Subject: Low robot vacuum cleaner that also mops, 60,000 a year

We supply floor robots to a large appliance brand, which sells them under its own name and reopens the price every January. For next year it wants a low robot vacuum cleaner that also wet-wipes, 60,000 a year. Our factory cost may be 55 euros each at most.

It works in flats with hard floors and short carpet. It must pass under furniture with 85 mm of room, its hard body may be 355 mm across, and dry it may weigh 3.2 kg. It crosses door sills up to 18 mm high, travels at 0.25 m/s or more, cleans right up to the skirting and never drives down stairs. When it touches furniture it stops, and presses with no more than 6 N. Straight rows are enough; nobody asks for a stored map.

We want 2,400 Pa of suction with the inlet closed, and 60 minutes at full power on one charge. It holds 0.2 litres of dust and 0.25 litres of water, and leaves no puddle when it stands still. Owners empty it, fill it and free the brush of hair without tools; a cross-head screwdriver is allowed for other wear parts. Shoppers judge it by its top, which must not scratch under a sofa.

Please use the battery that we already buy: 14.8 V, 2,600 mAh, 71 x 37 x 37 mm, 195 g. The rated power on the label is 32 W. It must also use our present dock and adapter, 19 V and 0.6 A with a 5.5 x 2.1 plug. The dock's two contacts meet the underside 75 mm apart, 116 mm ahead of the robot's centre and 11 mm above the floor, within 8 mm either way. IEC 60335-2-2 applies.

The designer's answer:

## What the floor asks

I allow 2.8 kg dry and 0.3 kg of water: 3.1 kg, or 31 N with g rounded up to 10 m/s². For carpet and wet cloth together I take a quarter of the weight as drag, 7.8 N. A knock at 0.3 m/s carries ½ × 3.1 × 0.3² = 0.14 J.

Below, x is across, y ahead of the centre and z above the floor.

## Where the height and width go

The battery fixes the stack. The belly is at 11 mm, the pack stands from 13.8 to 50.8, the main board lies at 58.5, and the roof ends at 76. Battery and blower lie ahead of the brush, and the container fills the rear. The body is 320 mm across.

| Choice | Taken | Weighed against it | Why that loses |
|---|---|---|---|
| Finding the way | gyroscope, wheel encoders, bumper | laser turret | 9 mm are left below 85; a turret needs about 20, and costs more |
| Wheel motor | on the arm's pivot, 50 mm ahead of the axle | on the axle's line | its 31 mm would reach in to x 70, where the brush gearbox extends to x 86 |
| Dust and water | one container, dust ahead of the tank | two containers | a second bay, latch and set of rails to pay for |
| Wetting | small pump | wicks | they go on wetting a parked robot's floor |
| Top | 3 mm toughened glass | painted ABS | it scratches; the glass adds 0.51 kg, which the 2.8 kg includes |

## Getting over the sill

The bumper's lower edge is at 21.9 mm, and the nose slopes up to meet it. The swivelling caster ahead has a domed cup that meets an 18 mm edge on a curve and lifts the nose.

The drive wheels are 68 mm across on sprung arms that drop 50 × sin 30° = 25 mm. Each spring pulls 17.9 N on a 29 mm horn: 17.9 × 29 / 50 = 10.4 N at the axle, and about 6 N when dropped.

The wheel overhangs its inner bush by 7.6 mm, and the bushes are 17.4 apart. Half the weight, 15.5 N, thus puts 22 N on the 6 x 6 mm bush.

## Torque against need

| Drive | Needed | Motor and gears give |
|---|---|---|
| Wheel | 3.9 N × 34 mm = 0.13 N m; it slips at 15.5 N × 34 mm = 0.53 if friction is 1 | 59:1, 84 rpm, 0.30 m/s; 0.15 N m rated, 0.6 at the current limit |
| Main brush | 2 N of drag assumed × 18 mm = 0.036 N m | 8:1, 1,190 rpm; 0.05 rated, 0.11 peak |
| Side brush | 0.1 N assumed at each of two tips × 74 mm = 0.015 N m | 37:1, 160 rpm; 0.02 rated, 0.09 peak |

The last wheel stage carries 0.6 N m / 9.6 mm = 62 N. With module 0.8, a 5 mm face and a form factor of 0.3, that is 52 MPa. Acetal yields near 65, less when warm; repeated stalls are to be tested, and may ask for a wider face.

The price decides the gearing: plain spur gears on 2 mm pins. One compound gear serves six places in the wheel and side drives, one pinion serves four, and the brush gearbox uses another compound gear twice.

## Air, dust and water

The brush lifts dirt through a 145 x 31 mm mouth into the dust chamber. A rubber flap shuts the inlet when the fan stops. Air leaves through a pleated filter, a flat duct and the blower, then a sealed duct to a grille in the rear skirt, so hardly any blows into the electronics.

The bought blower's 54 mm wheel runs at 22,000 rpm, 62 m/s at its rim: 0.58 × 1.2 × 62² ≈ 2,700 Pa.

Water needs no hose. The pump feeds a channel welded shut between container and mop plate, which ends at three felt discs.

## Touch and stairs

Two levers hold the bumper out with 3.4 N. It gives 3.5 mm back and 2 mm sideways, and works two microswitches. The foremost of three downward sensors is 32 mm ahead of the trailing caster's contact point, which leaves 0.11 s to stop; just after reversing, while the caster still points ahead, it is 21 mm and 0.07 s.

## Materials and processes

| Pieces | Material | Process and what it asks |
|---|---|---|
| Chassis, shell, bumper, covers, guard, ducts, housing, wheel hubs | ABS | injection moulding; walls mostly 1.5 to 2.8 mm, draft |
| Container, mop plate, dust lid | smoked ABS | moulded; plate welded on, so the tank can be cored |
| Arm and brush gear cases | PA6-GF30 | moulded; seats for pins and bearings |
| Gears, levers, caster | acetal | moulded; rounded tooth roots |
| Windows, light guide | PC | moulded |
| Tyres | TPE | moulded over the hubs |
| Side-brush shafts | zinc | die casting: gear, journal and square in one |
| Wheel axles, caster stem, roller pin | steel C10C | cold heading, cheaper than turning at this volume |
| Springs; guard wires | spring steel; stainless steel | coiled; bent |
| Charging pads | brass, nickel-plated | stamped, tabs folded |
| Seals, felts, hook strips | foam, felt, fabric | die-cut |
| Plug, pump boot; fan mount | silicone; EPDM | pressed |
| Boards | FR4 | etched, placed |

Motors, blower, pump, bushes, ball bearing, switches, glass and screws are bought.

## Leads

The main board has its sockets along its edges. Leads run above the wheel housings, with a slack loop at each arm. Spring pins carry the pump's current, so the container comes out without a plug. An 8 A fuse guards the pack, whose plug is reached through the battery door.

## Assembly and service

1. Charging pads, cliff sensors, caster and side drives go into the chassis.
2. The wheel arms go in from below under screwed covers; their springs are hooked on from above.
3. Brush housing, blower, ducts and main board follow, then the top with eight screws from below.
4. The bumper slides on from the front, and a screwed strip holds it.
5. Battery, brush, guard and container go in last.

Container and guard have finger latches. Side brushes come off with one screw each.

## Check against the brief

| Target | Verdict |
|---|---|
| 55 euros | not costed, and to be priced before release; shared gears, no turret, one container and headed axles serve it |
| 60,000 a year | moulding fits: one robot is due every 8.8 minutes round the clock; assembly is to be timed |
| 85 mm room, 355 mm across | met: 76 and 320 |
| 3.2 kg dry | not shown: 2.8 is an allowance; the pieces' weights must be added up |
| 18 mm sill | the bumper clears it at 21.9 and the sensor behind it at 21.2; the climb is to be tested: head-on the wheel needs friction of 30 / 16 = 1.9 at the edge, so its tread must hook in, or it must grow |
| 0.25 m/s | met at rated load: 0.30 |
| To the skirting | side bristles reach x 162, the bumper 160: met only within 2 mm of the wall; if it can't keep that close, they must be longer |
| Stairs | to be tested; no sensor looks down behind, so it must reverse only over floor just crossed |
| 6 N touch | missed in a knock at full speed: 0.14 J over 3.5 mm averages 40 N. If the infrared sensors behind the bumper's window slow the robot first, the springs give about 4 N at full stroke; to be tested. The controller must brake to 0.09 m/s before contact, since the springs absorb only 3.7 N × 3.5 mm = 0.013 J; this costs time along furniture. The 6 N holds for thin or dark legs too: if the sensors overlook any, the bumper must become deeper before release, with at least 0.14 J / 6 N = 23 mm of stroke, or 0.14 J / 4.7 N = 30 mm on springs that rise from 3.4 to 6 N, and the longer nose must still fit the dock; the model still has the 3.5 mm stroke |
| Straight rows | to be tested on carpet, where wheels slip |
| 2,400 Pa | the blower gives 2,700 at 14.4 V; its driver must hold that speed as the pack sinks; leaks to be tested |
| 60 minutes | 38.5 Wh / (34 + 2) W = 64 minutes with a new pack, electronics included; to be tested |
| 32 W | to be tested: all motors at rated load draw 34 W, and the electronics about 2 W; IEC 60335-1 allows a motor-operated appliance of this size 20% over its label, 32 × 1.2 = 38.4 W |
| 0.2 l dust | 177 × 45 × 30 mm, about 0.23 l below the filter; but 0.2 l reaches the inlet's top and may jam the flap: if so, the chamber must grow into the tank |
| 0.25 l water | met: 0.40 l gross, less about 0.1 for latch shaft and pump well |
| No puddle | to be tested: a full tank stands almost 60 mm above the felts; if the pump's valves let that through, add a stop valve |
| Tools, battery | met: container, lid and guard open by finger; the pack's bay has 2 mm to spare |
| Dock and adapter | contacts and plug met: 19 mm pads cover the 8 mm scatter, and the socket takes the plug; charging takes 16.8 V × 0.53 A = 8.9 of the adapter's 11.4 W, and must be cut if losses and electronics exceed the rest; finding the dock is to be tested |
| Scratches, IEC 60335-2-2 | to be tested |

Weak spots still open:

- Each wheel of the empty robot carries an estimated 11 N, more than its spring gives. The arm rides on its stop and cushions no bumps from below; a spring of over 19 N must be tried.
- The bumper's switches have only about 0.2 mm of spare stroke by estimate; the tolerances must be worked out.
- The air outlet, 36 x 6 mm, is narrow and limits the flow; if pick-up is weak, it must be widened.

design.py (build123d, millimetres) builds the pieces and their assembly, and ends with product, the parts list, where each made piece names the folder of its shop programs. Its other words: bodies: what moves as one, the first standing still; joins: how the copies of a body hold; joints: a tree, each at 0 in the pose drawn; stops: copies that meet at the end of a range; couples: gears, screws, belts and cables; followers: pushed along until they touch; rolls: how it runs on the floor; springs: their two ends; cables: drawn only; order: each copy with the way it comes from, and how far; show: about six seconds of the product at work; along: threaded on before the wire is fixed; limbs: a latch, tab or flap that bends as part of its piece; yearly: how many are made in a year; spec: the ratings, loads, sizes and flows of such a product; drives: what moves each axis. Part 1 of 4:

FILE: design.py
"""The bumper faces +y; the side marked L underneath is +x."""
import math
from functools import cache

from build123d import *


SIDES = {"L": 1, "R": -1}
WALL, THIN, DRAFT = 2, 1.5, 0.6  # moulded walls; degrees of draft
PLAY, LEAD = 0.3, 0.5  # round covers and between gear faces; the lead-in of a seat
PILOT, CLEAR, SINK, BOSS = 2.3, 3.1, 6, 5.6  # for the 2.9 screws
SMALL_PILOT, ZINC_PILOT, SMALL_CLEAR, SMALL_SINK = 1.7, 1.95, 2.4, 4.6  # for the 2.2 screws

# Body
HEIGHT, BUMPER_R, REAR_R, FRONT_R = 76, 160, 158, 147
BELLY, SEAM, DECK = 11, 27.5, 70.2  # heights of the underside, the seam and the deck's underside
GLASS_R, GLASS_T, LIP_R, SHOULDER, SHELL_WALL = 148.4, 3, 150.5, 4.5, 2.8
DECK_TOP = DECK + SHELL_WALL
CHAMFER_R, CHAMFER_RISE = 141, 10
RAMP_Y, RAMP_R, RAMP_SLOPE = -90, 197, 0.25
DISH_R, DISH_SLOPE = 33, 0.2  # round each side brush
BAND_X, BAND_STEP = 23.3, 0.6  # the sunk band ahead of the caster
RIM_END = [(138.5, 2), (147, 2), (150, -4.5), (160, -9)]
SHELL_SCREWS = [(62, 121), (114, 83), (143, -5), (114, -80)]
WELL_D, WELL_TOP = 7.4, 50
FENCE_TOP, FENCE_ANGLE = 60, 57  # the wall behind the bumper
VENT_ANGLE, VENTS, VENT_PITCH, VENT_W, VENT_H = -22, 9, 2, 2.4, 24  # the exhaust grille
PANEL_ANGLE, PANEL_R, PANEL_W, PANEL_H = 199, 150, 36, 18  # switch and socket
ROCKER_X, JACK_X = -7.5, 9

# Key
KEY_Y, KEY_W, KEY_L, KEY_PITCH, KEY_PIVOT, KEY_ROCK = 91, 21, 52, 38, 71.9, 2.1
LIGHT_Y, LIGHT_D = 58.5, 7
KEY_BOARD_Z, SMALL_BOARD_T, TACT_H, TACT_TRAVEL, TRUNNION, KEY_SKIRT = 65.7, 1, 4.3, 0.7, 2.2, 2.4
KEY_SCREWS = [(x, KEY_Y + y) for x in (-14, 14) for y in (-16, 16)]

# Bumper
BUMP, SWAY, BUMPER_TOP, LEDGE_R = 3.5, 2, DECK - PLAY, 151.5
STRIP_Z, STRIP_TOP, STRIP_R, STRIP_END = SEAM - 5.6, SEAM - 2.2, 151, 7
STRIP_SCREW_R, STRIP_SCREW_ANGLES = 156, (10.5, 45, 81.5)
PEG, PEG_D, PEG_VEE, NOSE_TABS, FLANGE_R = (149, 12), 3, 2.6, [(34, 62), (72, 96)], LIP_R - 0.5
WINDOW_X, WINDOW_Z = 118, (44, 58)
LEVER_PIVOT, LEVER_TIP, LEVER_TIP_D = (28, 134), (62, math.sqrt(155 ** 2 - 62 ** 2)), 6
LEVER_Z, LEVER_T, LEVER_TAIL_Y, LEVER_BUMP_Y, LEVER_POST = 36, 3.6, 112, 116.5, (58.5, 112)
LEVER_HUB_D, LEVER_ROOT, LEVER_END, LEVER_CORNER = 9.8, 9, 3.4, 0.6  # the arms taper from root to end, and are cored out between rims
LEVER_POST_D, LEVER_PEG_D = 3.6, 3  # for the spring's hooks
BUMP_SWITCH, SWITCH_PINS, SWITCH_T = (17.15, 121.1), 6.5, 5.8

# Sensors and pads
CLIFF_L, CLIFF_W, CLIFF_Z, CLIFF_TOP = 24, 6, SEAM - 6.3, SEAM - WALL
CLIFFS = [(0, 145.5, 180), (141.3, 38, 90), (-141.3, 38, -90)]
CLIFF_SLOT, PANE, PANE_X = (9, 5), (8.8, 3.6, 1), 6.4  # the slot passes the lead's JST PH plug, 7.8 x 4.5
OPTICS_X, TUNNEL_D = 7.8, 3.8  # sender and receiver, each in a tunnel of its own
EYE_ANGLES, EYE_R, EYE_Z, EYE_BOARD = (0, -40, 40), 142.4, 44, (26, 14.6)  # obstacle sensors and dock receivers
EYE_PADS, EYE_OPTICS, EYE_RECEIVERS, HOOD, HOOD_PEGS = 5.7, 1.6, (5.2, -3.9), (21.6, 6, 8.4), [(9.9, -0.5), (-9.9, -0.5)]
PAD_AT, PAD, PAD_T, PAD_TAB, PAD_FOLD, PAD_BOSS = (37.5, 116), 19, 0.4, 4, 2.5, 25

# Wheels
AXLE_Y, AXLE_Z, ARM, DROP = 6, 34, 50, 30
PIVOT_Y = AXLE_Y + ARM
TYRE_D, TYRE_W, TYRE_X, TREAD, BLOCKS = 68, 16, 100.5, 1.4, 24
HUB_D, LUG, HUB_BOSS, HUB_SINK, HUB_FLOOR = 60, (1.2, 4, 3), 11.4, 2.4, 4  # the lugs key the tyre
ARM_X, SLEEVE_D, SLEEVE_L, SADDLES, BUTTRESS_W = 117.5, 28.4, 25, (95, 116), 4
TYRE_WELL, GEAR_WELL, WELL_FRONT, ARM_ROOF, ARCH_R = (98, 119, -29.5), (136.6, -9), 47, 53.5, TYRE_D / 2 + 0.9
LOBE_D, ARM_EARS, ARM_RIM, ARM_RIM_H = 21.8, [(-33, -11.5), (-46.5, 13.6), (-13, -10.5)], 1.4, 6
LID_STEPS, LID_TOP = (8.4, 12.3, 17.1), 18.3  # inside heights of the gear case, and its outside
HORN, HORN_W, HORN_T, SPRING_X, ANCHOR_Y, ANCHOR_D, HOOK_ROOM = 29, 7, 3, 125, -7, 5.8, 4.2
LIFT_SWITCH, SPACER_L = (136, 32), 3
WHEEL_COVER = [(74, 75.5), (140, 75.5), (136, WELL_FRONT), (98, WELL_FRONT), (98, 35.5), (79.5, 35.5), (75, 52)]
WHEEL_COVER_SCREWS, WHEEL_COVER_ROOF = [(86, 71.6), (83, 39.4)], 17
AXLE_D, AXLE_COLLAR, AXLE_HEX, AXLE_WEB, AXLE_TIP, HUB_HEX, AXLE_TAP = 6, 8.2, 7, 2.6, 4, 5, 5.5
AXLE_BUSH, AXLE_BUSH_Z, LID_BUSH, LID_BUSH_Z, BUSH_LIP = (10, 6), -4.4, (7, 3), 14.5, 1  # outside and length of the sintered bushes
ENCODER_Z, ENCODER_D, MOTOR_TABS = -31.3, 23, 8

# Gears: (module, pinion, wheel, face) for each stage from the motor on
WHEEL_STAGES = [(0.5, 12, 40, 2.5), (0.5, 12, 40, 2.5), (0.6, 12, 32, 4), (0.8, 12, 24, 5)]
SIDE_STAGES = [WHEEL_STAGES[0]] * 3
ROLLER_STAGES = [(0.6, 12, 30, 3), (0.6, 15, 30, 3), (0.6, 15, 24, 3)]
SHIFT, BACKLASH, PIN_D, PIN_BOSS = 0.3, 0.1, 2, 4.4
PIN_PRESS, PIN_SEAT = 1.98, 2.05  # each pin is pressed into one half of its gearbox, and slips into the other

# Side brushes
BRUSH_AT, BRUSH_BOSS, BRUSH_BOSS_Z, BRUSH_TURN = (88, 95), 29, 12.5, 45
SIDE_COVER = [(56.5, 93), (73, 78), (97, 78), (108, 84), (120, 101), (68, 140), (56.5, 128)]
SIDE_COVER_R, SIDE_COVER_SCREWS, SIDE_SEAT = 10, [(60.5, 96), (71, 122.3), (107, 91.5)], 21.5
SIDE_ROOF, SIDE_GEAR_Z, SIDE_GEAR_ANGLES, SIDE_MOTOR_TURN = 31, 21, (130, 190), 70
SIDE_PIN_Z, SIDE_SHAFT_D, SIDE_SQUARE, SIDE_SHAFT_Z, SIDE_BUSH, SIDE_BUSH_Z = (19.5, 17.5), 8, 5, 8, (12, 6), 14.9
BRUSH_TOP, BRUSH_Z, BRUSH_ROOT, BRUSH_GRIP, BRUSH_DROOP, TUFT_D = BRUSH_BOSS_Z - 0.25, 9.8, 8.5, 8, 15, 2.4
BRUSH_ARMS, BRUSH_REACH, BRUSH_TIP = (90, 270), 74, (7, 2)  # the bristles sweep some 40 mm beyond the bumper

# Caster
CASTER_Y, CASTER_WELL, CASTER_D, CASTER_ROOF = 118.5, 45, 42, 33
TRAIL, CASTER_ROLLER_D, CASTER_ROLLER_W, CASTER_PIN = 5.5, 21, 19, 3
DOME_R, JAW_T, JAW_W, JAW_GAP = 20, 1.1, 2, 1  # the dome slides up a sill's edge; two free jaws hold each end of the pin
STEM_D, STEM_Z, STEM_L, STEM_CLIP, JAW_TIP, JAW_ROOT = 4, 22.5, 18.5, 38.1, 8, 14

# Battery
DOOR = [(-13, 33.5), (71, 33.5), (71, 75), (61, 85), (-13, 85)]
DOOR_SCREWS, DOOR_ROOF, DOOR_TABS, TAB_W = [(56, 80.4), (8, 80.4)], 16, (8, 50), 10
PACK_AT, PACK, PACK_Z, PACK_ROOF = (27.5, 58), (71, 37, 37), 13.8, 53
PLUG_AT, PLUG_Z, HEADER, PLUG_BAY = (67.3, 47), 41, (4.4, 12.6, 9.9), (70.8, 72)  # Micro-Fit 3.0 under the main board, reached through the door

# Roller and guard
ROLLER_X, ROLLER_Y, ROLLER_Z, ROLLER_R = -2, -8, 18.2, 18.05
CORE_L, CORE_D, CORE_BORE, VEE, RIB_R, TUFT_PITCH, WIRE_X = 136, 18, 8, -4, 15.5, 5, 22.5
ROW_ANGLES, ROW_VEE, END_D, END_T, SQUARE, CAP, CAP_X = (45, 135, 225, 315), -20, 26, 1.6, 5.5, 12, -73
BRISTLE_D, BRISTLE_DEPTH, CAP_L, CAP_LIP, ROLLER_SLIDE, ROLLER_PIN = 1.8, 3.6, 10, (3, 4), 7, (3, 15.6, 4.8, 0.9)  # the lip: from, to; the pin: shank, length, head, its height
BEARING, BEARING_Z, BEARING_LIP, CHAMBER_X, CHAMBER_Y = (10, 15, 4), -2.5, 0.8, -79.8, 11.5  # ball bearing 6700; the chamber's idle end and front
GUARD_X, GUARD_Y, GUARD_Z, GUARD_ROOF, GUARD_SLIDE = 90, (-51, 16), 6.5, 18.5, 1.6
MOUTH_X, MOUTH_Y, SCOOP_Y, GUARD_TABS = (-75, 70), (-23, 8), -27.2, (-50, 50)
WIRE_D, WIRE_Y, WIRE_Z, WIRE_TOP, WIRE_BEND = 1, (-24.8, 10), 5.4, 9.8, 1.1
FELT_AT, FELT = (82, -22), (9, 12)
CATCH_X, CATCH_Y, CATCH, CATCH_TRAVEL, CATCH_Z, CATCH_SPRING = 30, -42, (16, 12.6), 4, 13.1, 22
BOLT_X, BOLT_RAMP = 92.8, (3.5, 4.5)  # the bolt's tip; width and height of its lead-in
GEARBOX_X, GEARBOX_ANGLE, GEARBOX_H = 72, 42, 14
GEARBOX_EARS = [(17, 17), (26, -15.5), (37.8, 17.3)]  # along and across the gear train
HOUSING_Z, THROAT_X, MOUTHS_Y = GUARD_ROOF + WALL, 48, -55.2  # the mouths end flush with the front of the bay
HOUSING_SCREWS = [(-84, 21.5), (15, 21.5), (-62, -33.3), (62, -33.3)]

# Fan, ducts and main board
FAN_AT, FAN_D, FAN_POT, FAN_Z, FAN_EYE, FAN_SNOUT, IMPELLER_D = (-44, 50.5), 62, 36, (15, 21, 39), 26, (14, 31, 30), 54
DUCT_W, DUCT_Z, DUCT_LOW, DUCT_HIGH = 44, 41, 54, 63
DUCT_SCREWS, DUCT_EARS = [(-72, 25), (-44, 86.5), (17, 29.5), (106, -67)], [(-60, 25), (-44, 70), (8.5, 29.5), (112, -58)]
SUMP, EXHAUST_R, EXHAUST_LOW, OUTFALL_X = (-12, 9, 19.5, 36.3), 149, 57, 122  # the blower blows into the sump; the outfall drops to the grille
EXHAUST = [(SUMP[0], SUMP[3]), (SUMP[0], -30), (5, -47), (44, -47), (52, -52.5), (98, -52.5), (140, -86.7), (165, -32.2), (96, -32.2), (90, -26), (26, -26), (16, -16), (16, 5), (SUMP[1], 12), (SUMP[1], SUMP[3])]
BOARD_Z, BOARD_T, BOARD_SCREWS = 58.5, 1.6, [(56, 44), (-4, 44), (64, 102), (-64, 102)]
BOARD = [(-72, 38), (72, 38), (72, 110), (54, 110), (42, 126), (-42, 126), (-54, 110), (-72, 110)]
# The main board's sockets: the middle of each mouth on the board's edge, and the way it faces
SOCKETS = {"roller": (36, 38, 270), "pump": (47, 38, 270), "fan": (-17, 38, 270), "key": (-30, 38, 270), "switch": (-52, 38, 270), "socket": (-62, 38, 270),
           "pads": (11.5, 126, 90), "cliff nose": (-12.5, 126, 90), "eye nose": (0, 126, 90),
           **{f"{name} {side}": (s * x, y, 90 - s * turn) for side, s in SIDES.items() for name, x, y, turn in
              (("wheel", 72, 61, 90), ("lift", 72, 71.5, 90), ("cliff", 72, 79.8, 90), ("side", 72, 88.2, 90), ("bumper", 21, 126, 0), ("eye", 32.5, 126, 0))}}

# Container
BAY_X, BAY_Y, BAY_ROOF, BAY_LIPS = 94, -55.1, 66, (-70, -104)
BOX_X, BOX_Y, BOX_Z, BOX_TOP, BOX_WALL, RAIL_Z, DUST_Y = 90.5, -57.2, 9, 65.5, 2.2, 14, -104
INLET, OUTLET = (-44, 44, 22, 36), (-62, -26, 55, 61)
FILTER, FILTER_Y, FILTER_Z, FILTER_TOP = (124, 33), -80.6, 41, 54
MOP_Z, MOP_T, MOP_R = 4.5, 2, 158
MOP = [(97, -56), (97, -39), (112, -39), (112, -29), (147, -29), (148, -43), (165, -43), (165, -165)]
MOP_NOTCH = [(35, -119), (54, -160), (-54, -160), (-35, -119)]
HEEL_R, HEEL_GROOVE, HEEL_RIBS, HEEL_STUDS = 151.3, (153, 155.5, 35), 19.7, 37.4  # at the notch's rear edge: a lip, a groove with two ribs, and two studs
DISCS, DISC_D, DRIPS = [(87, -83), (0, -104), (-87, -83)], 16, [(82, -83), (0, -100), (-82, -83)]
HOOK_Y, HOOK, HOOK_R, HOOK_ANGLES, HOOK_W = -65, (184, 10), 144, (-60, -43.5), 12
LATCH_Y, LATCH_SHAFT, LATCH_FLOOR, LATCH_TRAVEL, LATCH_TOOTH_Y, STEM_OD = -136, (40, 24), 20, 4, -130, 7
PUMP_AT, PUMP_WELL, NIPPLES, CONTACTS = (52, -114), 16, 7, 8
FILLER_AT, FILLER_D, TETHER, SCOOP, BOOT_T, BOOT_D = (-44, -122), 14, 18, (11.5, 33, 18, 10), 1, 5  # the finger's scoop: from, to, width, depth
PUMP_Z, PUMP_H = BOX_Z + BOX_WALL + BOOT_T, 34
LID_PIVOT, LID_OPEN, KNUCKLE_X, KNUCKLE_D, LID_PIN = (-108, 63), 100, (64, 87), 5, 12  # the dust lid's hinge
CLASP_W, CLASP_Z, NIB_W, NIB_Z, NIB = 16, 44, 9, 50, 0.9  # its clasp
FLAP, FLAP_Z, FLAP_ROOT = (94, 20, 0.5), 39.8, 3  # over the inlet
SEAL_GAP, SEAL_H, MOUTH_SEAL_T, FOAM_T = 2.1, 3, 3.5, 9


# ---- Sketches and features

def disc(d, x=0, y=0):
    with BuildSketch() as sketch:
        with Locations((x, y)):
            Circle(d / 2)
    return sketch.sketch


def discs(d, places):
    return [disc(d, *place) for place in places]


def poly(points, r=0):
    area = sum(a[0] * b[1] - a[1] * b[0] for a, b in zip(points, [*points[1:], points[0]]))
    with BuildSketch() as sketch:
        Polygon(*(points if area > 0 else points[::-1]), align=None)
        if r:
            fillet(sketch.vertices(), r)
    return sketch.sketch


def rect(x0, x1, y0, y1, r=0):
    return poly([(x0, y0), (x1, y0), (x1, y1), (x0, y1)], r)


def tile(w, h, x=0, y=0, r=0):
    return rect(x - w / 2, x + w / 2, y - h / 2, y + h / 2, r)


def slot(a, b, w):
    with BuildSketch() as sketch:
        SlotCenterPoint(((a[0] + b[0]) / 2, (a[1] + b[1]) / 2), b, w)
    return sketch.sketch


def hexagon(across):
    return poly([polar(across / math.sqrt(3), 60 * k) for k in range(6)])


def union(shapes):
    return shapes[0] + shapes[1:]


def grow(shape, by):
    return Sketch() + Face(shape.face().outer_wire().offset_2d(by)) if by else shape


def polar(r, angle, about=(0, 0)):
    return about[0] + r * math.cos(math.radians(angle)), about[1] + r * math.sin(math.radians(angle))


def sector(angle):
    """All within that angle of straight ahead."""
    return poly([(0, 0), polar(300, 90 - angle), (0, 400), polar(300, 90 + angle)])


def sided(points, s):
    return [(s * x, y) for x, y in points]


def both(points):
    return [*points, *sided(points, -1)]


def taper(shapes, z0, z1, draft=DRAFT):
    """Solids of the outlines, true at z0 and narrowing toward z1; up to 3 mm high they stay straight."""
    solids, way = [], math.copysign(1, z1 - z0)
    for shape in shapes if isinstance(shapes, list) else [shapes]:
        for face in shape.faces():
            solid = Solid.extrude(face.moved(Location((0, 0, z0))), (0, 0, z1 - z0))
            if draft and abs(z1 - z0) > 3:
                walls = [f for f in solid.faces() if abs(f.normal_at().Z) < 0.01]
                solid = solid.draft(walls, Plane((0, 0, z0), z_dir=(0, 0, way)), draft)
            solids.append(solid)
    return solids


def block(shape, z0, z1, draft=DRAFT):
    return taper(shape, z0, z1, draft)[0]


def across(profile, x0, x1):
    """A side profile, drawn as (y, z), run from x0 to x1."""
    return Plane.YZ * block(profile, x0, x1, 0)


def along(profile, y0, y1, draft=DRAFT):
    """A front profile, drawn as (x, z), run from y0 to y1."""
    return Plane.XZ * block(profile, -y0, -y1, draft)


def turned(profile, x=0, y=0):
    """A profile, drawn as (r, z), revolved about the upright through x, y."""
    return Pos(x, y) * Solid.revolve((Plane.XZ * profile).face(), 360, Axis.Z)


def pad(shapes, z0, z1, draft=DRAFT):
    add(taper(shapes, z0, z1, draft))


def pocket(shapes, z0, z1, draft=DRAFT):
    add(taper(shapes, z0, z1, draft), mode=Mode.SUBTRACT)


def holes(d, places, z0, z1):
    pocket(discs(d, places), z0, z1, 0)


def waisted(d, at, waist, z0, z1):
    """A bore that is d at its waist and opens both ways, for two core pins that meet there."""
    pocket(disc(d, *at), waist, z0, -0.7)
    pocket(disc(d, *at), waist, z1, -0.7)


def seats(d, places, mouth, floor, lead=LEAD):
    """Bores that end on a floor or shoulder, with a lead-in at the mouth."""
    land = mouth + math.copysign(lead, floor - mouth)
    return [turned(poly([(0, mouth), (d / 2 + lead, mouth), (d / 2, land), (d / 2, floor), (0, floor)]), *at) for at in places]


def cut(solids):
    add(solids, mode=Mode.SUBTRACT)


def keep(solid):
    add(solid, mode=Mode.INTERSECT)


def mirrored(part):
    with BuildPart() as other:
        add(part)
        mirror(about=Plane.YZ, mode=Mode.REPLACE)
    return other.part


# ---- Gears

def teeth(module, count, shift):
    """Involute teeth of 20 degrees with fully rounded roots, one of them on +x."""
    pitch, alpha = module * count / 2, math.radians(20)
    base, tip, root = pitch * math.cos(alpha), pitch + module * (1 + shift), pitch - module * (1.25 - shift)
    start = max(base, root + 0.5 * module)

    def half(r):
        roll = math.acos(min(base / r, 1))
        return math.degrees((math.pi / 2 + 2 * shift * math.tan(alpha) - BACKLASH) / count + math.tan(alpha) - alpha - math.tan(roll) + roll)

    edges = []
    for k in range(count):
        flanks = [[polar(r, 360 * k / count + way * half(r)) for r in (start, (start + tip) / 2, tip)] for way in (-1, 1)]
        gap = [flanks[1][0], polar(root, 360 * (k + 0.5) / count), polar(start, 360 * (k + 1) / count - half(start))]
        edges += [Edge.make_three_point_arc(*flanks[0]), Edge.make_line(flanks[0][2], flanks[1][2]), Edge.make_three_point_arc(*flanks[1][::-1])]
        edges += [Edge.make_three_point_arc(*gap)]
    return Face(Wire(edges))


def centres(stage):
    return stage[0] * (stage[1] + stage[2]) / 2


def phases(stages, places, last=0):
    """How far each shaft stands turned, so that the teeth of all stages are in mesh."""
    turns = [last]
    for (_, pinion, wheel, _), a, b in zip(stages[::-1], places[-2::-1], places[::-1]):
        way = math.degrees(math.atan2(a[1] - b[1], a[0] - b[0]))
        turns.insert(0, way + 180 - 180 / pinion - (turns[0] - way) * wheel / pinion)
    return turns


def meeting(a, ra, b, rb):
    """The place ra from a and rb from b, on the left of the way from a to b."""
    d, way = math.dist(a, b), math.degrees(math.atan2(b[1] - a[1], b[0] - a[0]))
    return polar(ra, way + math.degrees(math.acos((ra * ra + d * d - rb * rb) / (2 * ra * d))), a)


FIRST, THIRD = polar(centres(WHEEL_STAGES[0]), 165), polar(centres(WHEEL_STAGES[3]), 18, (-ARM, 0))
ARM_SHAFTS = [(0, 0), FIRST, meeting(FIRST, centres(WHEEL_STAGES[1]), THIRD, centres(WHEEL_STAGES[2])), THIRD, (-ARM, 0)]
ARM_PLANES = [THIN + PLAY + sum(stage[3] + PLAY for stage in WHEEL_STAGES[:k]) for k in range(5)]
SIDE_SHAFTS = [BRUSH_AT, *[polar(centres(SIDE_STAGES[0]), angle, BRUSH_AT) for angle in SIDE_GEAR_ANGLES], BRUSH_AT]
SIDE_STEP = SIDE_STAGES[0][3] + PLAY
SIDE_TOPS = [SIDE_GEAR_Z + (3 - k) * SIDE_STEP - PLAY for k in range(3)]
ROLLER_SHAFTS = [(sum(centres(stage) for stage in ROLLER_STAGES[k:]), 0) for k in range(4)]
ROLLER_STEP = ROLLER_STAGES[0][3] + PLAY
ROLLER_TOPS = [2 + (3 - k) * ROLLER_STEP for k in range(3)]


def pinion(stage, shaft):
    with BuildPart() as gear:
        extrude(teeth(stage[0], stage[1], SHIFT), stage[3], (0, 0, 1))
        cut(seats(shaft - 0.06, [(0, 0)], 0, stage[3], 0.25))  # pressed on the motor's knurled shaft, flush with its end
    return gear.part


def compound(driven, driving):
    """The wheel of one stage with the pinion of the next on it; it runs on a steel pin."""
    root = driven[0] * (driven[2] / 2 - 1.25 - SHIFT)
    with BuildPart() as gear:
        extrude(teeth(driven[0], driven[2], -SHIFT), driven[3], (0, 0, 1))
        pocket(disc(2 * root - 3) - disc(PIN_BOSS + 1), 0, driven[3] - 1.6)
        extrude(Pos(0, 0, driven[3]) * teeth(driving[0], driving[1], SHIFT), driving[3] + PLAY, (0, 0, 1))
        holes(PIN_D + 0.08, [(0, 0)], 0, driven[3] + driving[3] + PLAY)
    return gear.part


def make_motor_pinion():
    return pinion(WHEEL_STAGES[0], 2)


def make_first_gear():
    return compound(*WHEEL_STAGES[:2])


def make_second_gear():
    return compound(*WHEEL_STAGES[1:3])


def make_third_gear():
    return compound(*WHEEL_STAGES[2:])


def make_axle_gear():
    module, _, count, face = WHEEL_STAGES[3]
    with BuildPart() as gear:
        extrude(teeth(module, count, -SHIFT), face, (0, 0, 1))
        pocket(disc(LID_BUSH[0] + 3.6), face, AXLE_WEB)  # for the lid's bush
        pocket(hexagon(AXLE_HEX - 0.04), 0, AXLE_WEB)
    return gear.part


def make_roller_pinion():
    return pinion(ROLLER_STAGES[0], 2.3)


def make_roller_gear():
    return compound(*ROLLER_STAGES[:2])


def make_socket_gear():
    module, _, count, face = ROLLER_STAGES[2]
    socket, shoulder = SQUARE + PLAY, BEARING_Z + BEARING[2]
    with BuildPart() as gear:
        extrude(Pos(0, 0, ROLLER_TOPS[2] - face) * teeth(module, count, -SHIFT), face, (0, 0, 1))
        pad(disc(BEARING[0] + 1.4), shoulder, ROLLER_TOPS[2] - face)
        add(turned(poly([(0, BEARING_Z), (BEARING[0] / 2 - 0.3, BEARING_Z), (BEARING[0] / 2 + 0.02, BEARING_Z + 0.3), (BEARING[0] / 2 + 0.02, shoulder), (0, shoulder)])))
        add(rod(3.8, ROLLER_TOPS[2] - 1, GEARBOX_H - 1.2, 0.4))
        pocket(tile(socket, socket, r=0.5), BEARING_Z, 3.6)
        cut(turned(poly([(0, BEARING_Z), (socket / 2 + 1.2, BEARING_Z), (socket / 2 - 0.2, BEARING_Z + 1.4), (0, BEARING_Z + 1.4)])))  # lead-in
    return gear.part


def make_side_shaft():
    module, _, count, face = SIDE_STAGES[2]
    with BuildPart() as shaft:
        extrude(Pos(0, 0, SIDE_GEAR_Z) * teeth(module, count, -SHIFT), face, (0, 0, 1))
        pad(disc(SIDE_SHAFT_D - 0.04), SIDE_GEAR_Z, BRUSH_BOSS_Z, 0.7)
        pad(tile(SIDE_SQUARE, SIDE_SQUARE, r=0.6), BRUSH_BOSS_Z, SIDE_SHAFT_Z, 0.7)
        pocket(disc(15), SIDE_GEAR_Z + face, SIDE_GEAR_Z + THIN)
        pocket(disc(4.6), SIDE_GEAR_Z + THIN, 15.5, 2)
        holes(ZINC_PILOT, [(0, 0)], SIDE_SHAFT_Z, 14)
    return shaft.part


# ---- Chassis and its covers

@cache
def above(t):
    """All that lies above the underside, raised by t: chamfer, nose ramp and its band, brush dishes and the pads' bosses."""
    z, slope = BELLY + t, CHAMFER_RISE / (REAR_R - CHAMFER_R)
    with BuildPart() as room:
        add(turned(poly([(0, z), (CHAMFER_R, z), (CHAMFER_R + 25, z + 25 * slope), (CHAMFER_R + 25, 80), (0, 80)])))
        ramp = turned(poly([(RAMP_R - 10, z - 10 * RAMP_SLOPE), (RAMP_R + 70, z + 70 * RAMP_SLOPE), (RAMP_R + 70, z - 10 * RAMP_SLOPE)]), 0, RAMP_Y)
        cut(ramp)
        cut((Pos(0, 0, BAND_STEP) * ramp) & block(rect(-BAND_X - t / 4, BAND_X + t / 4, CASTER_Y + 4 - t / 4, 170), 0, SEAM + 5, 0))
        dish = poly([(0, z - 1), (DISH_R + 1 / DISH_SLOPE, z - 1), (8, z + (DISH_R - 8) * DISH_SLOPE), (0, z + (DISH_R - 8) * DISH_SLOPE)])
        cut([turned(dish, *at) for at in both([BRUSH_AT])])
        pad([tile(PAD_BOSS - 1.6 * t, PAD_BOSS - 1.6 * t, *at, 4.5 - t) for at in both([PAD_AT])], z + 9, z + PAD_T, 2)
    return room.part


def skin():
    return above(0) - above(WALL)


def rear_half():
    return poly([*RIM_END, (165, -9), (165, -165), (-165, -165), (-165, -9), *sided(RIM_END, -1)[::-1]])


def cliff_outlines():
    return [Pos(x, y) * Rot(0, 0, turn) * tile(CLIFF_L, CLIFF_W, r=2) for x, y, turn in CLIFFS]


@cache
def tub(t):
    """The chassis as a solid up to the seam, t inside its outer faces."""
    notches = [rect(s * RIM_END[0][0], s * 160, RIM_END[0][1], 30) for s in (1, -1)]
    plan = union([disc(2 * FRONT_R) - notches, disc(2 * REAR_R) & rear_half(), *[grow(c, 1.7) for c in cliff_outlines()]])
    if t:
        plan = union([disc(2 * (FRONT_R - t)) - [grow(n, t) for n in notches], disc(2 * (REAR_R - t)) & grow(rear_half(), -t)])
    return above(t) & block(plan, SEAM, BELLY - 1)


def inside_rim(points, r=1):
    return poly(points, r) & disc(2 * (FRONT_R - WALL))


def arm_well(s):
    x, y = GEAR_WELL
    motor, sleeve = 12.8, SLEEVE_D / 2 + 0.7
    return inside_rim(sided([(78, PIVOT_Y - motor), (91, PIVOT_Y - motor), (91, PIVOT_Y - sleeve), (114, PIVOT_Y - sleeve), (114, y), (x, y),
                             (x, PIVOT_Y + sleeve), (91, PIVOT_Y + sleeve), (91, PIVOT_Y + motor), (78, PIVOT_Y + motor)], s), 0)


def tyre_well(s, t):
    x0, x1, rear = TYRE_WELL
    r = ARCH_R + 0.7 * t
    arch = disc(2 * r, AXLE_Y, AXLE_Z) + rect(AXLE_Y - r - 3, AXLE_Y + r + 3, 0, AXLE_Z + 6 + 1.5 * t)
    return block(grow(rect(s * x0, s * x1, rear, AXLE_Y + TYRE_D / 2 + 2.5), t), BELLY - 1, DECK) & across(arch, -160, 160)


def recesses(t):
    """The hollows that open downward, grown by t."""
    rooms = [(poly(DOOR, 4), DOOR_ROOF), (tile(PACK[0] + 2, PACK[1] + 2, *PACK_AT, 2) + rect(PACK_AT[0], PLUG_BAY[0], PACK_AT[1] - PACK[1] / 2 - 1, PLUG_BAY[1], 1), PACK_ROOF),
             (disc(CASTER_WELL, 0, CASTER_Y), CASTER_ROOF),
             (rect(-GUARD_X - 0.5, GUARD_X + 0.5, GUARD_Y[0] - GUARD_SLIDE - 0.2, GUARD_Y[1] + 0.5, 2), GUARD_ROOF), *[(d, WELL_TOP) for d in discs(WELL_D, both(SHELL_SCREWS))]]
    for s in (1, -1):
        rooms += [(inside_rim(sided(WHEEL_COVER, s)), WHEEL_COVER_ROOF), (arm_well(s), ARM_ROOF), (inside_rim(sided(SIDE_COVER, s), SIDE_COVER_R), SIDE_ROOF)]
    solids = [block(grow(plan, t), BELLY - 1, roof + t) for plan, roof in rooms] + [tyre_well(s, t) for s in (1, -1)]
    solids += [block(grow(plan, 0.8 * t), CLIFF_TOP + t, BELLY - 1, 0) for plan in cliff_outlines()]
    bay = rect(-BAY_X - t, BAY_X + t, -170, BAY_Y + t)
    return [*solids, block(bay & disc(2 * REAR_R - 6.4) if t == WALL else bay, BELLY - 1, BAY_ROOF + t)]


def chassis_windows():
    """Openings whose lower edge faces up: the mouths at the bay, and the ledges for tabs, bolts and rails."""
    ledges = [tile(TAB_W + 1, 9, x, DOOR[0][1] - 1.5) for x in DOOR_TABS] + [tile(TAB_W + 1, 8, x, GUARD_Y[1] + 1.5) for x in GUARD_TABS]
    ledges += [tile(8, 8.6, s * (GUARD_X + 2), CATCH_Y) for s in (1, -1)]
    rails = [tile(7.5, 12, s * BAY_X, y) for s in (1, -1) for y in BAY_LIPS]
    mouths = rect(FAN_AT[0] - DUCT_W / 2 - 2, THROAT_X + 2.5, BAY_Y - 3, BAY_Y + 4)
    return [*taper(ledges, HOUSING_Z + 1, BELLY + WALL), *taper(rails, BAY_ROOF + 3, BELLY + WALL), block(mouths, BAY_ROOF + 3, HOUSING_Z)]


def horn_slot(s):
    stop = PIVOT_Y - (ARM_ROOF + WALL - AXLE_Z) * math.tan(math.radians(DROP)) - HORN_W / 2 / math.cos(math.radians(DROP))
    return rect(s * (ARM_X - 0.4), s * (SPRING_X + HOOK_ROOM + SPACER_L + 0.8), stop, PIVOT_Y + HORN_W / 2 + 0.7) + rect(s * (SPRING_X - 2.5), s * (SPRING_X + 2.5), stop - 8, stop + 1)


def peg_window(s):
    """Its V centres the bumper at rest, and lets it go back and sideways."""
    x, y = s * PEG[0], PEG[1]
    return grow(poly([(x, y), (x - SWAY, y - PEG_VEE), (x - SWAY, y - BUMP - PLAY), (x + SWAY, y - BUMP - PLAY), (x + SWAY, y - PEG_VEE)]), PEG_D / 2 + 0.03)


def saddle(s, x, y0, y1, root, tip, wide=2):
    """A rib with a round seat for an arm's sleeve; a wider one grows inward."""
    seat = SLEEVE_D + 0.25 - 2 * (ARM_X - x - 1) * math.tan(math.radians(DRAFT))
    return block(rect(s * (x + 1 - wide), s * (x + 1), y0, y1), root, tip) - across(disc(seat, PIVOT_Y, AXLE_Z), -160, 160)


def roller_opening():
    """In the roof over the guard: the brush chamber, with close notches for the bearing cap's way and for the gearbox."""
    return union([rect(CHAMBER_X, GEARBOX_X, SCOOP_Y - PLAY, CHAMBER_Y), rect(-GUARD_X, CAP_X, ROLLER_Y - CAP / 2 - 0.4, ROLLER_Y + CAP / 2 + 0.4),
                  rect(0, GEARBOX_X + GEARBOX_H + PLAY, ROLLER_Y - 9.9, CHAMBER_Y)])


def on_rim(angle):
    return Rot(0, 0, angle)


@cache
def make_chassis():
    floor, arm_top, caster_top = BELLY + WALL, ARM_ROOF + WALL, CASTER_ROOF + WALL
    spring_z, saddle_tip = AXLE_Z + HORN, AXLE_Z + 4.5
    with BuildPart() as chassis:
        add(tub(0) - tub(WALL))
        inside = tub(1) + block(disc(340), SEAM, 80, 0)
        standing = recesses(WALL)  # hoods, and all that stands on the floor
        standing += taper(discs(BOSS + 0.9, DUCT_SCREWS), BELLY, DUCT_Z) + taper(discs(BOSS + 0.6, HOUSING_SCREWS[:2]), BELLY, HOUSING_Z)
        standing += taper(discs(BOSS + 0.85, both([LEVER_PIVOT])), BELLY, LEVER_Z + LEVER_T + 0.3)
        standing += taper([tile(10, 1.5, *at) for at in both([LEVER_PIVOT])], BELLY, LEVER_Z - 0.1)
        standing += taper(disc(FAN_POT + 7.2, *FAN_AT) - disc(FAN_POT + 4, *FAN_AT), BELLY, FAN_Z[1] - 3)
        standing += taper([on_rim(a) * tile(2.4, 4.4, k * (HOOD[0] / 2 + 1.6), EYE_R + 0.8) for a in EYE_ANGLES for k in (1, -1)], BELLY, EYE_Z + 12)
        standing += taper([on_rim(PANEL_ANGLE) * tile(5.4, 3, PANEL_R + 0.5, y) for y in (-21, 21)], BELLY, SEAM + PANEL_H)
        standing += taper([rect(s * 95, s * 160, y - 0.7, y + 0.7) & disc(2 * REAR_R - 2) for s in (1, -1) for y in (-58, -90)], BELLY, SEAM - 3)
        standing += taper([rect(s * 137, s * 141.5, SHELL_SCREWS[2][1] - 4.6, SHELL_SCREWS[2][1] + 4.6) for s in (1, -1)], BELLY, WELL_TOP + 1)  # webs
        standing += taper([rect(s * 137, s * 141.5, LIFT_SWITCH[1] - 1.5, LIFT_SWITCH[1] + 1.5) for s in (1, -1)], CLIFF_TOP + 1, arm_top)  # under the lift switches
        grid = [tile(1.2, 80, x, -102) for x in range(-80, 41, 20)] + [tile(1.2, 62, 80, -93)] + [rect(-80, 40, y - 0.6, y + 0.6) for y in (-62.6, -85, -107)]
        standing += taper((union(grid) - tile(30, 30, 0, LATCH_TOOTH_Y - 3)) & disc(2 * FRONT_R - 2), BAY_ROOF + 1.4, DECK - 0.3)  # ribs on the bay's roof
        add(union(standing) & inside)
        with BuildPart() as fence:
            pad((disc(2 * FRONT_R) - disc(2 * (FRONT_R - WALL))) & sector(FENCE_ANGLE), SEAM, FENCE_TOP)
            pocket([rect(s * 34, s * 74, 120, 150) for s in (1, -1)], FENCE_TOP, LEVER_Z - 2)
            pocket([on_rim(a) * tile(HOOD[0] + 0.8, 8, 0, FRONT_R) for a in EYE_ANGLES], FENCE_TOP, EYE_Z)
            pocket(tile(CLIFF_SLOT[0] + 0.6, 8, 0, FRONT_R), EYE_Z, SEAM)
        tabs = [rect(s * 137.5, s * 160, 4, 16) & disc(2 * (BUMPER_R - WALL - SWAY - 0.4)) for s in (1, -1)]
        tabs += [(disc(2 * (BUMPER_R - WALL), 0, -BUMP) - disc(2 * FRONT_R - 2)) & rect(s * x0, s * x1, 100, 160) for x0, x1 in NOSE_TABS for s in (1, -1)]
        pad(tabs, SEAM, SEAM - WALL)  # the bumper slides on these, and the front ones take its knock
        add([*taper(discs(BOSS + 0.6, DOOR_SCREWS), DOOR_ROOF + 1, 26), *taper(discs(BOSS, both(WHEEL_COVER_SCREWS)), WHEEL_COVER_ROOF + 1, 27),
             *taper(discs(5, BOARD_SCREWS[:2]), PACK_ROOF + 1, BOARD_Z), *taper(discs(5.2, BOARD_SCREWS[2:]), SIDE_ROOF + 1, BOARD_Z),
             *taper(discs(ANCHOR_D + 0.1, both([(SPRING_X, ANCHOR_Y)])), ARM_ROOF + 1, spring_z + HOOK_ROOM), *taper(discs(LEVER_POST_D, both([LEVER_POST])), SIDE_ROOF + 1, LEVER_Z + 7),
             block(disc(8, 0, CASTER_Y), CASTER_ROOF + 1, STEM_CLIP - 0.1)])
        cut(union(recesses(0)))
        hanging = taper(discs(5, both(SIDE_COVER_SCREWS)), SIDE_ROOF + 1, SIDE_SEAT) + taper(discs(BOSS, HOUSING_SCREWS[2:]), GUARD_ROOF + 1, floor)
        hanging += [block(disc(8, 0, CASTER_Y), CASTER_ROOF + 1, CASTER_ROOF - 1.9)]
        for s in (1, -1):
            hanging += [block(disc(PIN_BOSS, *at), SIDE_ROOF + 1, top + 0.1) for at, top in zip(sided(SIDE_SHAFTS[1:3], s), SIDE_TOPS)]
            hanging += [saddle(s, x, PIVOT_Y - 15.4, PIVOT_Y + 15.4, ARM_ROOF + 1, saddle_tip) for x in SADDLES]
            buttress = saddle(s, SADDLES[1], PIVOT_Y - 22, PIVOT_Y - 8, ARM_ROOF + 1, saddle_tip, BUTTRESS_W)  # the spring pulls the sleeve back against it
            hanging += [buttress - across(disc(2 * ARCH_R, AXLE_Y, AXLE_Z), -160, 160)]
            hanging += [block(tile(5, 4, s * (ARM_X + 4), PIVOT_Y + ARM_EARS[1][0]), ARM_ROOF + 1, AXLE_Z + ARM_EARS[1][1] + BOSS / 2 + ARM_RIM)]  # stops the arm on its way up
            hanging += [block(tile(5, 11, s * (BAY_X - 0.5), y), BELLY, floor) for y in BAY_LIPS]  # lips under the container's rails
        add(hanging)
        pins = [(BUMP_SWITCH[0], BUMP_SWITCH[1] + k * SWITCH_PINS / 2) for k in (1, -1)], [(LIFT_SWITCH[0] + k * SWITCH_PINS / 2, LIFT_SWITCH[1]) for k in (1, -1)]
        add([*taper(discs(1.9, both(pins[0])), caster_top - 1, caster_top + 5, 0), *taper(discs(1.9, both(pins[1])), arm_top - 1, arm_top + 5, 0)])
        cut(chassis_windows())
        openings = [(roller_opening(), GUARD_ROOF), *[(horn_slot(s), ARM_ROOF) for s in (1, -1)], (rect(-7.5, 7.5, LATCH_TOOTH_Y - 2.05, LATCH_TOOTH_Y + 2.4), BAY_ROOF), (tile(7, HEADER[1] + 1, PLUG_AT[0] - 0.7, PLUG_AT[1], 0.8), PACK_ROOF),
                    *[(disc(3.08, PUMP_AT[0] + k * CONTACTS / 2, PUMP_AT[1]), BAY_ROOF) for k in (1, -1)], *[(tile(8, 12, s * 83.5, PIVOT_Y, 2), ARM_ROOF) for s in (1, -1)],
                    *[(Pos(x, y) * Rot(0, 0, turn) * tile(*CLIFF_SLOT, 0, 0, 0.5), CLIFF_TOP) for x, y, turn in CLIFFS],
                    *[(d, WELL_TOP) for d in discs(CLEAR, both(SHELL_SCREWS))], *[(d, SIDE_ROOF) for d in discs(6.1, both([BRUSH_AT]))],
                    *[(d, SIDE_ROOF) for d in discs(2.2, both([polar(k * 8.5, SIDE_MOTOR_TURN, BRUSH_AT) for k in (1, -1)]))],
                    *[(peg_window(s), SEAM - WALL) for s in (1, -1)],
                    *[(tile(1.3, PAD_TAB + 0.6, x + k * (PAD / 2 - PAD_T + 0.65), y), BELLY + PAD_T) for x, y in both([PAD_AT]) for k in (1, -1)]]
        cut([block(plan, z - 0.01, z + WALL + 0.01) for plan, z in openings])
        bores = [(PILOT, DOOR_SCREWS, DOOR_ROOF, 26), (PILOT, both(WHEEL_COVER_SCREWS), WHEEL_COVER_ROOF, 25.5), (SMALL_PILOT, both(SIDE_COVER_SCREWS), SIDE_SEAT, SIDE_ROOF),
                 (PILOT, HOUSING_SCREWS, floor - 0.6, HOUSING_Z), (SMALL_PILOT, BOARD_SCREWS[:2], PACK_ROOF, BOARD_Z), (4.6, [(PUMP_AT[0] + k * CONTACTS / 2, PUMP_AT[1]) for k in (1, -1)], BAY_ROOF, BAY_ROOF + 0.6),
                 (STEM_D + 0.12, [(0, CASTER_Y)], CASTER_ROOF - 2, STEM_CLIP)]
        cut([solid for d, places, z0, z1 in bores for solid in taper(discs(d, places), z0, z1, 0)])
        cut([solid for at, top, z in zip(SIDE_SHAFTS[1:3], SIDE_TOPS, SIDE_PIN_Z) for solid in seats(PIN_SEAT, both([at]), top + 0.1, z + 12.3)])
        pocket(discs(SMALL_PILOT + 0.1, BOARD_SCREWS[2:]), BOARD_Z, BOARD_Z - 12, 0.8)
        posts = [(DUCT_SCREWS, DUCT_Z, 20), (both([LEVER_PIVOT]), LEVER_Z + 5, 20), (both([(SPRING_X, ANCHOR_Y)]), spring_z + HOOK_ROOM, 11.5)]
        cut([solid for places, top, depth in posts for solid in taper(discs(PILOT + 0.1, places), top, top - depth, 0.8)])
        pocket([on_rim(a) * tile(EYE_BOARD[0] + 2, SMALL_BOARD_T + 0.1, 0, EYE_R + SMALL_BOARD_T / 2) for a in EYE_ANGLES], EYE_Z, FENCE_TOP, 0)
        pocket(on_rim(PANEL_ANGLE) * tile(THIN + 0.3, 46, PANEL_R + THIN / 2), SEAM, SEAM + PANEL_H + 1, -DRAFT)
    return chassis.part


def cover(outline, screws, seat, sink, clear, floor=THIN):
    """A flush piece of the underside with sunk screws."""
    with BuildPart() as plate:
        add(skin() & block(grow(outline, -PLAY), BELLY - 1, SEAM, 0))
        add(Part() + taper(discs(sink + 2.4, screws), BELLY - 1, seat) & above(1) & block(grow(outline, -PLAY - 0.2), BELLY - 1, SEAM, 0))
        pocket(discs(sink + 0.1, screws), BELLY - 1, seat - floor, 0.8)
        holes(clear, screws, BELLY, seat)
    return plate.part


def make_battery_door():
    y = DOOR[0][1]
    with BuildPart() as door:
        add(cover(poly(DOOR, 4), DOOR_SCREWS, DOOR_ROOF, SINK, CLEAR, 1.8))
        pocket(rect(-7, 60, 41, 76, 2.5), BELLY, BELLY + 0.3)  # for the rating label
        pad([tile(1.4, PACK[1] - 6, PACK_AT[0] + k * 24, PACK_AT[1]) for k in (-1, 0, 1)], BELLY + 1, PACK_Z)
        add([across(poly([(y + 2.5, 12), (y + 2.5, 14.8), (y - 2.5, 14.8), (y - 2.5, 13.4), (y + PLAY, 13.1), (y + PLAY, 12)]), x - TAB_W / 2, x + TAB_W / 2) for x in DOOR_TABS])
    return door.part

@cache
def make_wheel_cover_l():
    with BuildPart() as plate:
        add(cover(inside_rim(WHEEL_COVER), WHEEL_COVER_SCREWS, WHEEL_COVER_ROOF, SINK, CLEAR))
        add(Part() + [saddle(1, x, y, PIVOT_Y + 11, BELLY, AXLE_Z - 10) for x, y in zip(SADDLES, (PIVOT_Y - 11, PIVOT_Y - 3))] & above(1))
        ribs = union([rect(76, SADDLES[1], PIVOT_Y + y - 0.8, PIVOT_Y + y + 0.8) for y in (-2, 3.5, 9)] + [slot(*WHEEL_COVER_SCREWS, 1.8)]) - discs(SINK + 1.4, WHEEL_COVER_SCREWS)
        add(block(ribs, BELLY, WHEEL_COVER_ROOF) & above(1))  # carry the outer saddle; their heels bear on the chassis
    return plate.part


def make_wheel_cover_r():
    return mirrored(make_wheel_cover_l())


@cache
def make_side_cover_l():
    with BuildPart() as plate:
        add(cover(inside_rim(SIDE_COVER, SIDE_COVER_R), SIDE_COVER_SCREWS, SIDE_SEAT, SMALL_SINK, SMALL_CLEAR))
        add(block(disc(BRUSH_BOSS + 0.5, *BRUSH_AT), BRUSH_BOSS_Z + 6, BRUSH_BOSS_Z, 6) - above(0.9))
        pocket(disc(BRUSH_BOSS - 2 * WALL, *BRUSH_AT), SIDE_GEAR_Z, BRUSH_BOSS_Z + WALL, 3)
        pad(disc(15.4, *BRUSH_AT), BRUSH_BOSS_Z + 1, SIDE_GEAR_Z - 0.3, 1)
        pocket(disc(SIDE_BUSH[0] - 0.1, *BRUSH_AT), SIDE_BUSH_Z, SIDE_GEAR_Z, -0.7)
        cut(seats(SIDE_BUSH[0] - 0.2, [BRUSH_AT], SIDE_GEAR_Z - 0.3, SIDE_GEAR_Z - 1.5, 0.7))  # lead-in
        holes(SIDE_SHAFT_D + 1, [BRUSH_AT], BRUSH_BOSS_Z, SIDE_BUSH_Z)
        holes(SIDE_BUSH[0] + 0.6, [BRUSH_AT], BRUSH_BOSS_Z, BRUSH_BOSS_Z + 1)
        for at, top, z in zip(SIDE_SHAFTS[1:3], SIDE_TOPS, SIDE_PIN_Z):
            pad(disc(PIN_BOSS + 0.4, *at), BRUSH_BOSS_Z + WALL - 0.2, SIDE_PIN_Z[1] - 0.5)
            pad(disc(PIN_BOSS, *at), SIDE_PIN_Z[1] - 0.5, top - 2 * SIDE_STEP + PLAY - 0.1, 1)
            cut(seats(PIN_PRESS, [at], top - 2 * SIDE_STEP + PLAY - 0.1, z, 0.3))
        holes(WELL_D, SHELL_SCREWS[:1], BELLY, SEAM)
    return plate.part


def make_side_cover_r():
    return mirrored(make_side_cover_l())


def pad_face():
    # Relief notches beside the tabs
    return tile(PAD, PAD, r=2) - [tile(2.8, 1, k * PAD / 2, j * (PAD_TAB + 1) / 2) for k in (1, -1) for j in (1, -1)]


def pad_with_tabs(high, fold):
    """The contact with its two tabs bent up; fold is how far they then lie turned inward, over the floor."""
    with BuildPart() as contact:
        pad(pad_face() - [tile(2.8, PAD_TAB + 1, k * PAD / 2) for k in (1, -1)], 0, PAD_T)
        with BuildSketch(Plane.XZ):
            with Locations((0, 6)):
                RectangleRounded(PAD, 12, 2 * PAD_T)
                RectangleRounded(PAD - 2 * PAD_T, 12 - 2 * PAD_T, PAD_T, mode=Mode.SUBTRACT)
            Rectangle(2 * PAD, 2 * high, mode=Mode.INTERSECT)
        extrude(amount=PAD_TAB / 2, both=True)
        if fold:
            pad([rect(k * (PAD / 2 - fold - PAD_T), k * PAD / 2, -PAD_TAB / 2, PAD_TAB / 2) for k in (1, -1)], high - PAD_T, high)
    return contact.part


def make_charging_pad():
    return pad_with_tabs(WALL + 2 * PAD_T, PAD_FOLD)


def make_cliff_holder():
    """Opaque: its two inner walls stand on the board, between the sender and the receiver."""
    high, (length, width, thick) = CLIFF_TOP - CLIFF_Z - SMALL_BOARD_T, PANE
    with BuildPart() as holder:
        pad(tile(CLIFF_L - 0.2, CLIFF_W - 0.2, r=1.9), 0, high)
        pocket([tile(length + 0.2, width + 0.2, k * PANE_X, 0, 1) for k in (1, -1)], 0, thick)
        pocket([tile(TUNNEL_D, TUNNEL_D - 0.2, -OPTICS_X, 0, 0.6), disc(TUNNEL_D - 0.2, OPTICS_X)], thick, high)
        pocket(tile(2 * (OPTICS_X - TUNNEL_D / 2 - 1), CLIFF_W), high, high - 1.2)  # over the solder joints
    return holder.part


def make_cliff_window():
    length, width, thick = PANE
    with BuildPart() as window:
        pad(tile(length, width, r=0.9), 0, thick)
        with BuildSketch(mode=Mode.PRIVATE) as lens:
            with BuildLine():
                RadiusArc((0, thick + 0.7), (1.6, thick), 2.2)
                Polyline((1.6, thick), (0, thick), (0, thick + 0.7))
            make_face()
        add(turned(lens.sketch, OPTICS_X - PANE_X))
    return window.part


def make_sensor_hood():
    """Opaque: tunnels for the obstacle sensor, and a fin that gives each dock receiver its own side."""
    width, high, length = HOOD
    with BuildPart() as hood:
        pad(tile(width, high, 0, EYE_OPTICS) + rect(-0.65, 0.65, -EYE_BOARD[1] / 2, EYE_OPTICS), 0, length)
        pocket([*discs(TUNNEL_D, both([(OPTICS_X, EYE_OPTICS)])), tile(2 * (OPTICS_X - TUNNEL_D / 2 - 1.2), TUNNEL_D - 0.3, 0, EYE_OPTICS, 0.5)], 0, length)
        pad(discs(1.2, HOOD_PEGS), 0, -SMALL_BOARD_T)
    return hood.part


def make_switch_panel():
    with BuildPart() as panel:
        pad(tile(PANEL_W + 8, PANEL_H), 0, THIN)
        pad(tile(PANEL_W, PANEL_H) - tile(PANEL_W - 2.6, PANEL_H - 2.6, r=1), THIN, 6.8)
        pocket([tile(13.5, 8.5, ROCKER_X), disc(8.1, JACK_X)], 0, THIN)  # rocker switch 15 x 10.5; M8 panel socket
    return panel.part


# ---- Top

def shell_notches():
    """Open at the seam: the container's bay, the switch panel and the exhaust slots."""
    slots = [on_rim(VENT_ANGLE + VENT_PITCH * (k - VENTS // 2)) * tile(8, VENT_W, REAR_R - 1) for k in range(VENTS)]
    return [block(rect(-BOX_X - 3.6, BOX_X + 3.6, -170, -115), SEAM - 1, BAY_ROOF + PLAY), *taper(slots, SEAM - 1, SEAM + VENT_H),
            block(on_rim(PANEL_ANGLE) * tile(12, PANEL_W + 0.7, REAR_R - 2), SEAM - 1, SEAM + PANEL_H + 0.1)]


def shoulder(r, z0, z1, radius, inner=0):
    """The profile of a wall that leans in as it rises and rounds over into a flat top."""
    top = r - (z1 - z0) * math.tan(math.radians(0.9))
    with BuildSketch() as profile:
        add(poly([(inner, z0), (r, z0), (top, z1), (inner, z1)]))
        fillet(profile.vertices().sort_by_distance((top, z1))[0], radius)
    return profile.sketch


def key_outline(by=0):
    return slot((0, KEY_Y - (KEY_L - KEY_W) / 2), (0, KEY_Y + (KEY_L - KEY_W) / 2), KEY_W + 2 * by)


def post_cores():
    return taper(discs(4, both(SHELL_SCREWS)), DECK_TOP + 0.01, WELL_TOP + 11)


@cache
def make_top_shell():
    top = DECK_TOP
    with BuildPart() as shell:
        add(turned(shoulder(REAR_R, SEAM, top, SHOULDER)))
        cut(turned(shoulder(REAR_R - SHELL_WALL, SEAM, DECK, SHOULDER - SHELL_WALL)))
        keep(block(rear_half(), SEAM - 1, HEIGHT))
        pad(disc(2 * LIP_R), DECK, HEIGHT, 1)
        pocket(disc(2 * GLASS_R + 2.1), HEIGHT, top)
        pad((disc(2 * (FLANGE_R - BUMP)) - disc(2 * (FLANGE_R - BUMP - 2.2))) & sector(64), DECK + 0.5, FENCE_TOP + 0.2)  # stops the bumper's upper edge
        pad(union([tile(1.4, 66, x, -3) for x in range(-90, 91, 30)] + [tile(181.4, 1.4, 0, y) for y in (-36, -14, 8, 30)]), DECK, DECK - 3)
        gussets = [Rot(0, 0, a if s > 0 else 180 - a) * rect(118, REAR_R - SHELL_WALL + 0.3, -0.7, 0.7) for a in (-13, -20, -27) for s in (1, -1)]
        add(Part() + taper(gussets, DECK + 0.5, DECK - 6.4) & turned(shoulder(REAR_R - 1.5, SEAM, top - 1, SHOULDER)))
        pad([Rot(0, 0, 90 + s * a) * rect(97, FRONT_R - 2, -0.7, 0.7) for a in (12, 21, 34, 45, 60) for s in (1, -1)], DECK, DECK - 3)
        pad(discs(7.2, both(SHELL_SCREWS)), DECK + 0.5, WELL_TOP + WALL)
        cut(post_cores())
        holes(PILOT, both(SHELL_SCREWS), WELL_TOP, top)
        pad(discs(4.8, KEY_SCREWS), DECK + 0.5, KEY_BOARD_Z + SMALL_BOARD_T)
        holes(SMALL_PILOT, KEY_SCREWS, KEY_BOARD_Z, top)
        pad(tile(KEY_W + 6, 5.6, 0, KEY_Y), DECK + 0.5, DECK - 1)
        pocket([key_outline(-0.8), disc(LIGHT_D + 0.1, 0, LIGHT_Y)], top, DECK - 1)
        pocket(tile(KEY_W + 3, TRUNNION + 0.2, 0, KEY_Y), top, KEY_PIVOT - TRUNNION / 2 - 0.02)  # for the key's trunnions
        cut(shell_notches())
    return shell.part


def make_top_panel():
    with BuildPart() as glass:
        pad(disc(2 * GLASS_R), 0, GLASS_T)
        chamfer(glass.edges().sort_by(Axis.Z)[-1], 0.6)
        pocket(key_outline(0.2), 0, GLASS_T)
    return glass.part


def make_key_rim():
    with BuildPart() as rim:
        pad(Pos(0, -KEY_Y) * (key_outline() - key_outline(-1)), 0, GLASS_T)
        chamfer(rim.faces().sort_by(Axis.Z)[-1].edges(), 0.25)
    return rim.part


def make_key():
    top = HEIGHT - 0.1 - KEY_PIVOT
    with BuildPart() as key:
        pad(Pos(0, -KEY_Y) * key_outline(-1.25), 0, top)
        pad(Pos(0, -KEY_Y) * key_outline(-1.25), 0, -KEY_SKIRT)
        fillet(key.faces().sort_by(Axis.Z)[-1].edges(), 0.4)
        add(across(disc(TRUNNION - 0.04), -KEY_W / 2 - 1.3, KEY_W / 2 + 1.3))
        pocket(Pos(0, -KEY_Y) * key_outline(-2.6), -KEY_SKIRT, top - 1.4)
        pad(discs(2.6, [(0, k * KEY_PITCH / 2) for k in (1, -1)]), top - 1, KEY_BOARD_Z + SMALL_BOARD_T + TACT_H - KEY_PIVOT)
    return key.part


def make_light_guide():
    with BuildPart() as guide:
        pad(disc(LIGHT_D + 3), 0, -1.2)
        pad(disc(LIGHT_D), 0, SHELL_WALL - 0.05)
        pad(disc(3.4), -1.2, -2.2)
    return guide.part


# ---- Bumper

def strip_screws():
    return both([polar(STRIP_SCREW_R, 90 - a) for a in STRIP_SCREW_ANGLES])


def bumper_room():
    """The channel between the ledge and the top flange."""
    r, low, high = BUMPER_R - 2.3, SEAM + 3, BUMPER_TOP - 1.6
    return poly([(0, low - 0.4), (LEDGE_R - 1, low - 0.4), (r + 0.3, low + 0.3), (r + 0.3, LEVER_Z + 6), (r - 0.2, high - 3), (r - 2.6, high - 0.6), (LIP_R - 2, high), (0, high)])


def window_opening(by=0):
    return along(rect(-WINDOW_X - by, WINDOW_X + by, WINDOW_Z[0] - by, WINDOW_Z[1] + by, 3), 95, 165, 0)


@cache
def make_bumper():
    with BuildPart() as bumper:
        add(turned(shoulder(BUMPER_R, STRIP_TOP, BUMPER_TOP, SHOULDER, FLANGE_R)))
        cut(turned(bumper_room()))
        cut([block(disc(2 * LEDGE_R), STRIP_TOP, SEAM + 4, 0), block(disc(2 * (BUMPER_R - WALL)), STRIP_TOP, SEAM + 0.2)])
        pad(discs(4.8, strip_screws()), SEAM + 0.5, STRIP_TOP)
        holes(SMALL_PILOT, strip_screws(), STRIP_TOP, SEAM + 4)
        keep(block(rect(-170, 170, 0, 170), 0, HEIGHT, 0))
        cut(window_opening())
    return bumper.part


def make_bumper_window():
    with BuildPart() as window:
        add(turned(shoulder(BUMPER_R, STRIP_TOP, BUMPER_TOP, SHOULDER, LIP_R)) - turned(bumper_room()) & window_opening(-0.1))
        add((turned(bumper_room()) - block(disc(2 * BUMPER_R - 6.8), 0, HEIGHT, 0)) & window_opening(1.8))
    return window.part


def make_bumper_strip():
    notches = [tile(32.4, 12, 0, 148.3, 2), *[rect(s * 130, s * 148.2, 23, 58.5, 3) for s in (1, -1)]]
    with BuildPart() as strip:
        add(turned(poly([(STRIP_R, STRIP_TOP), (STRIP_R + 0.1, STRIP_Z), (BUMPER_R - 1.2, STRIP_Z), (BUMPER_R, STRIP_Z + 2.2), (BUMPER_R, STRIP_TOP)])))
        keep(block(rect(-170, 170, STRIP_END, 170), 0, SEAM, 0))
        pad([rect(s * 141, s * 154, STRIP_END, 22, 3) for s in (1, -1)], STRIP_TOP, STRIP_Z)
        pocket(notches, STRIP_Z, STRIP_TOP)
        pad(discs(PEG_D, both([PEG])), STRIP_TOP, SEAM)
        pocket(tile(0.5, 20, 0, BUMPER_R), STRIP_Z, STRIP_Z + 0.3)  # the seam at the nose
        holes(SMALL_SINK, strip_screws(), STRIP_Z, STRIP_TOP - THIN)
        holes(SMALL_CLEAR, strip_screws(), STRIP_Z, STRIP_TOP)
    return strip.part
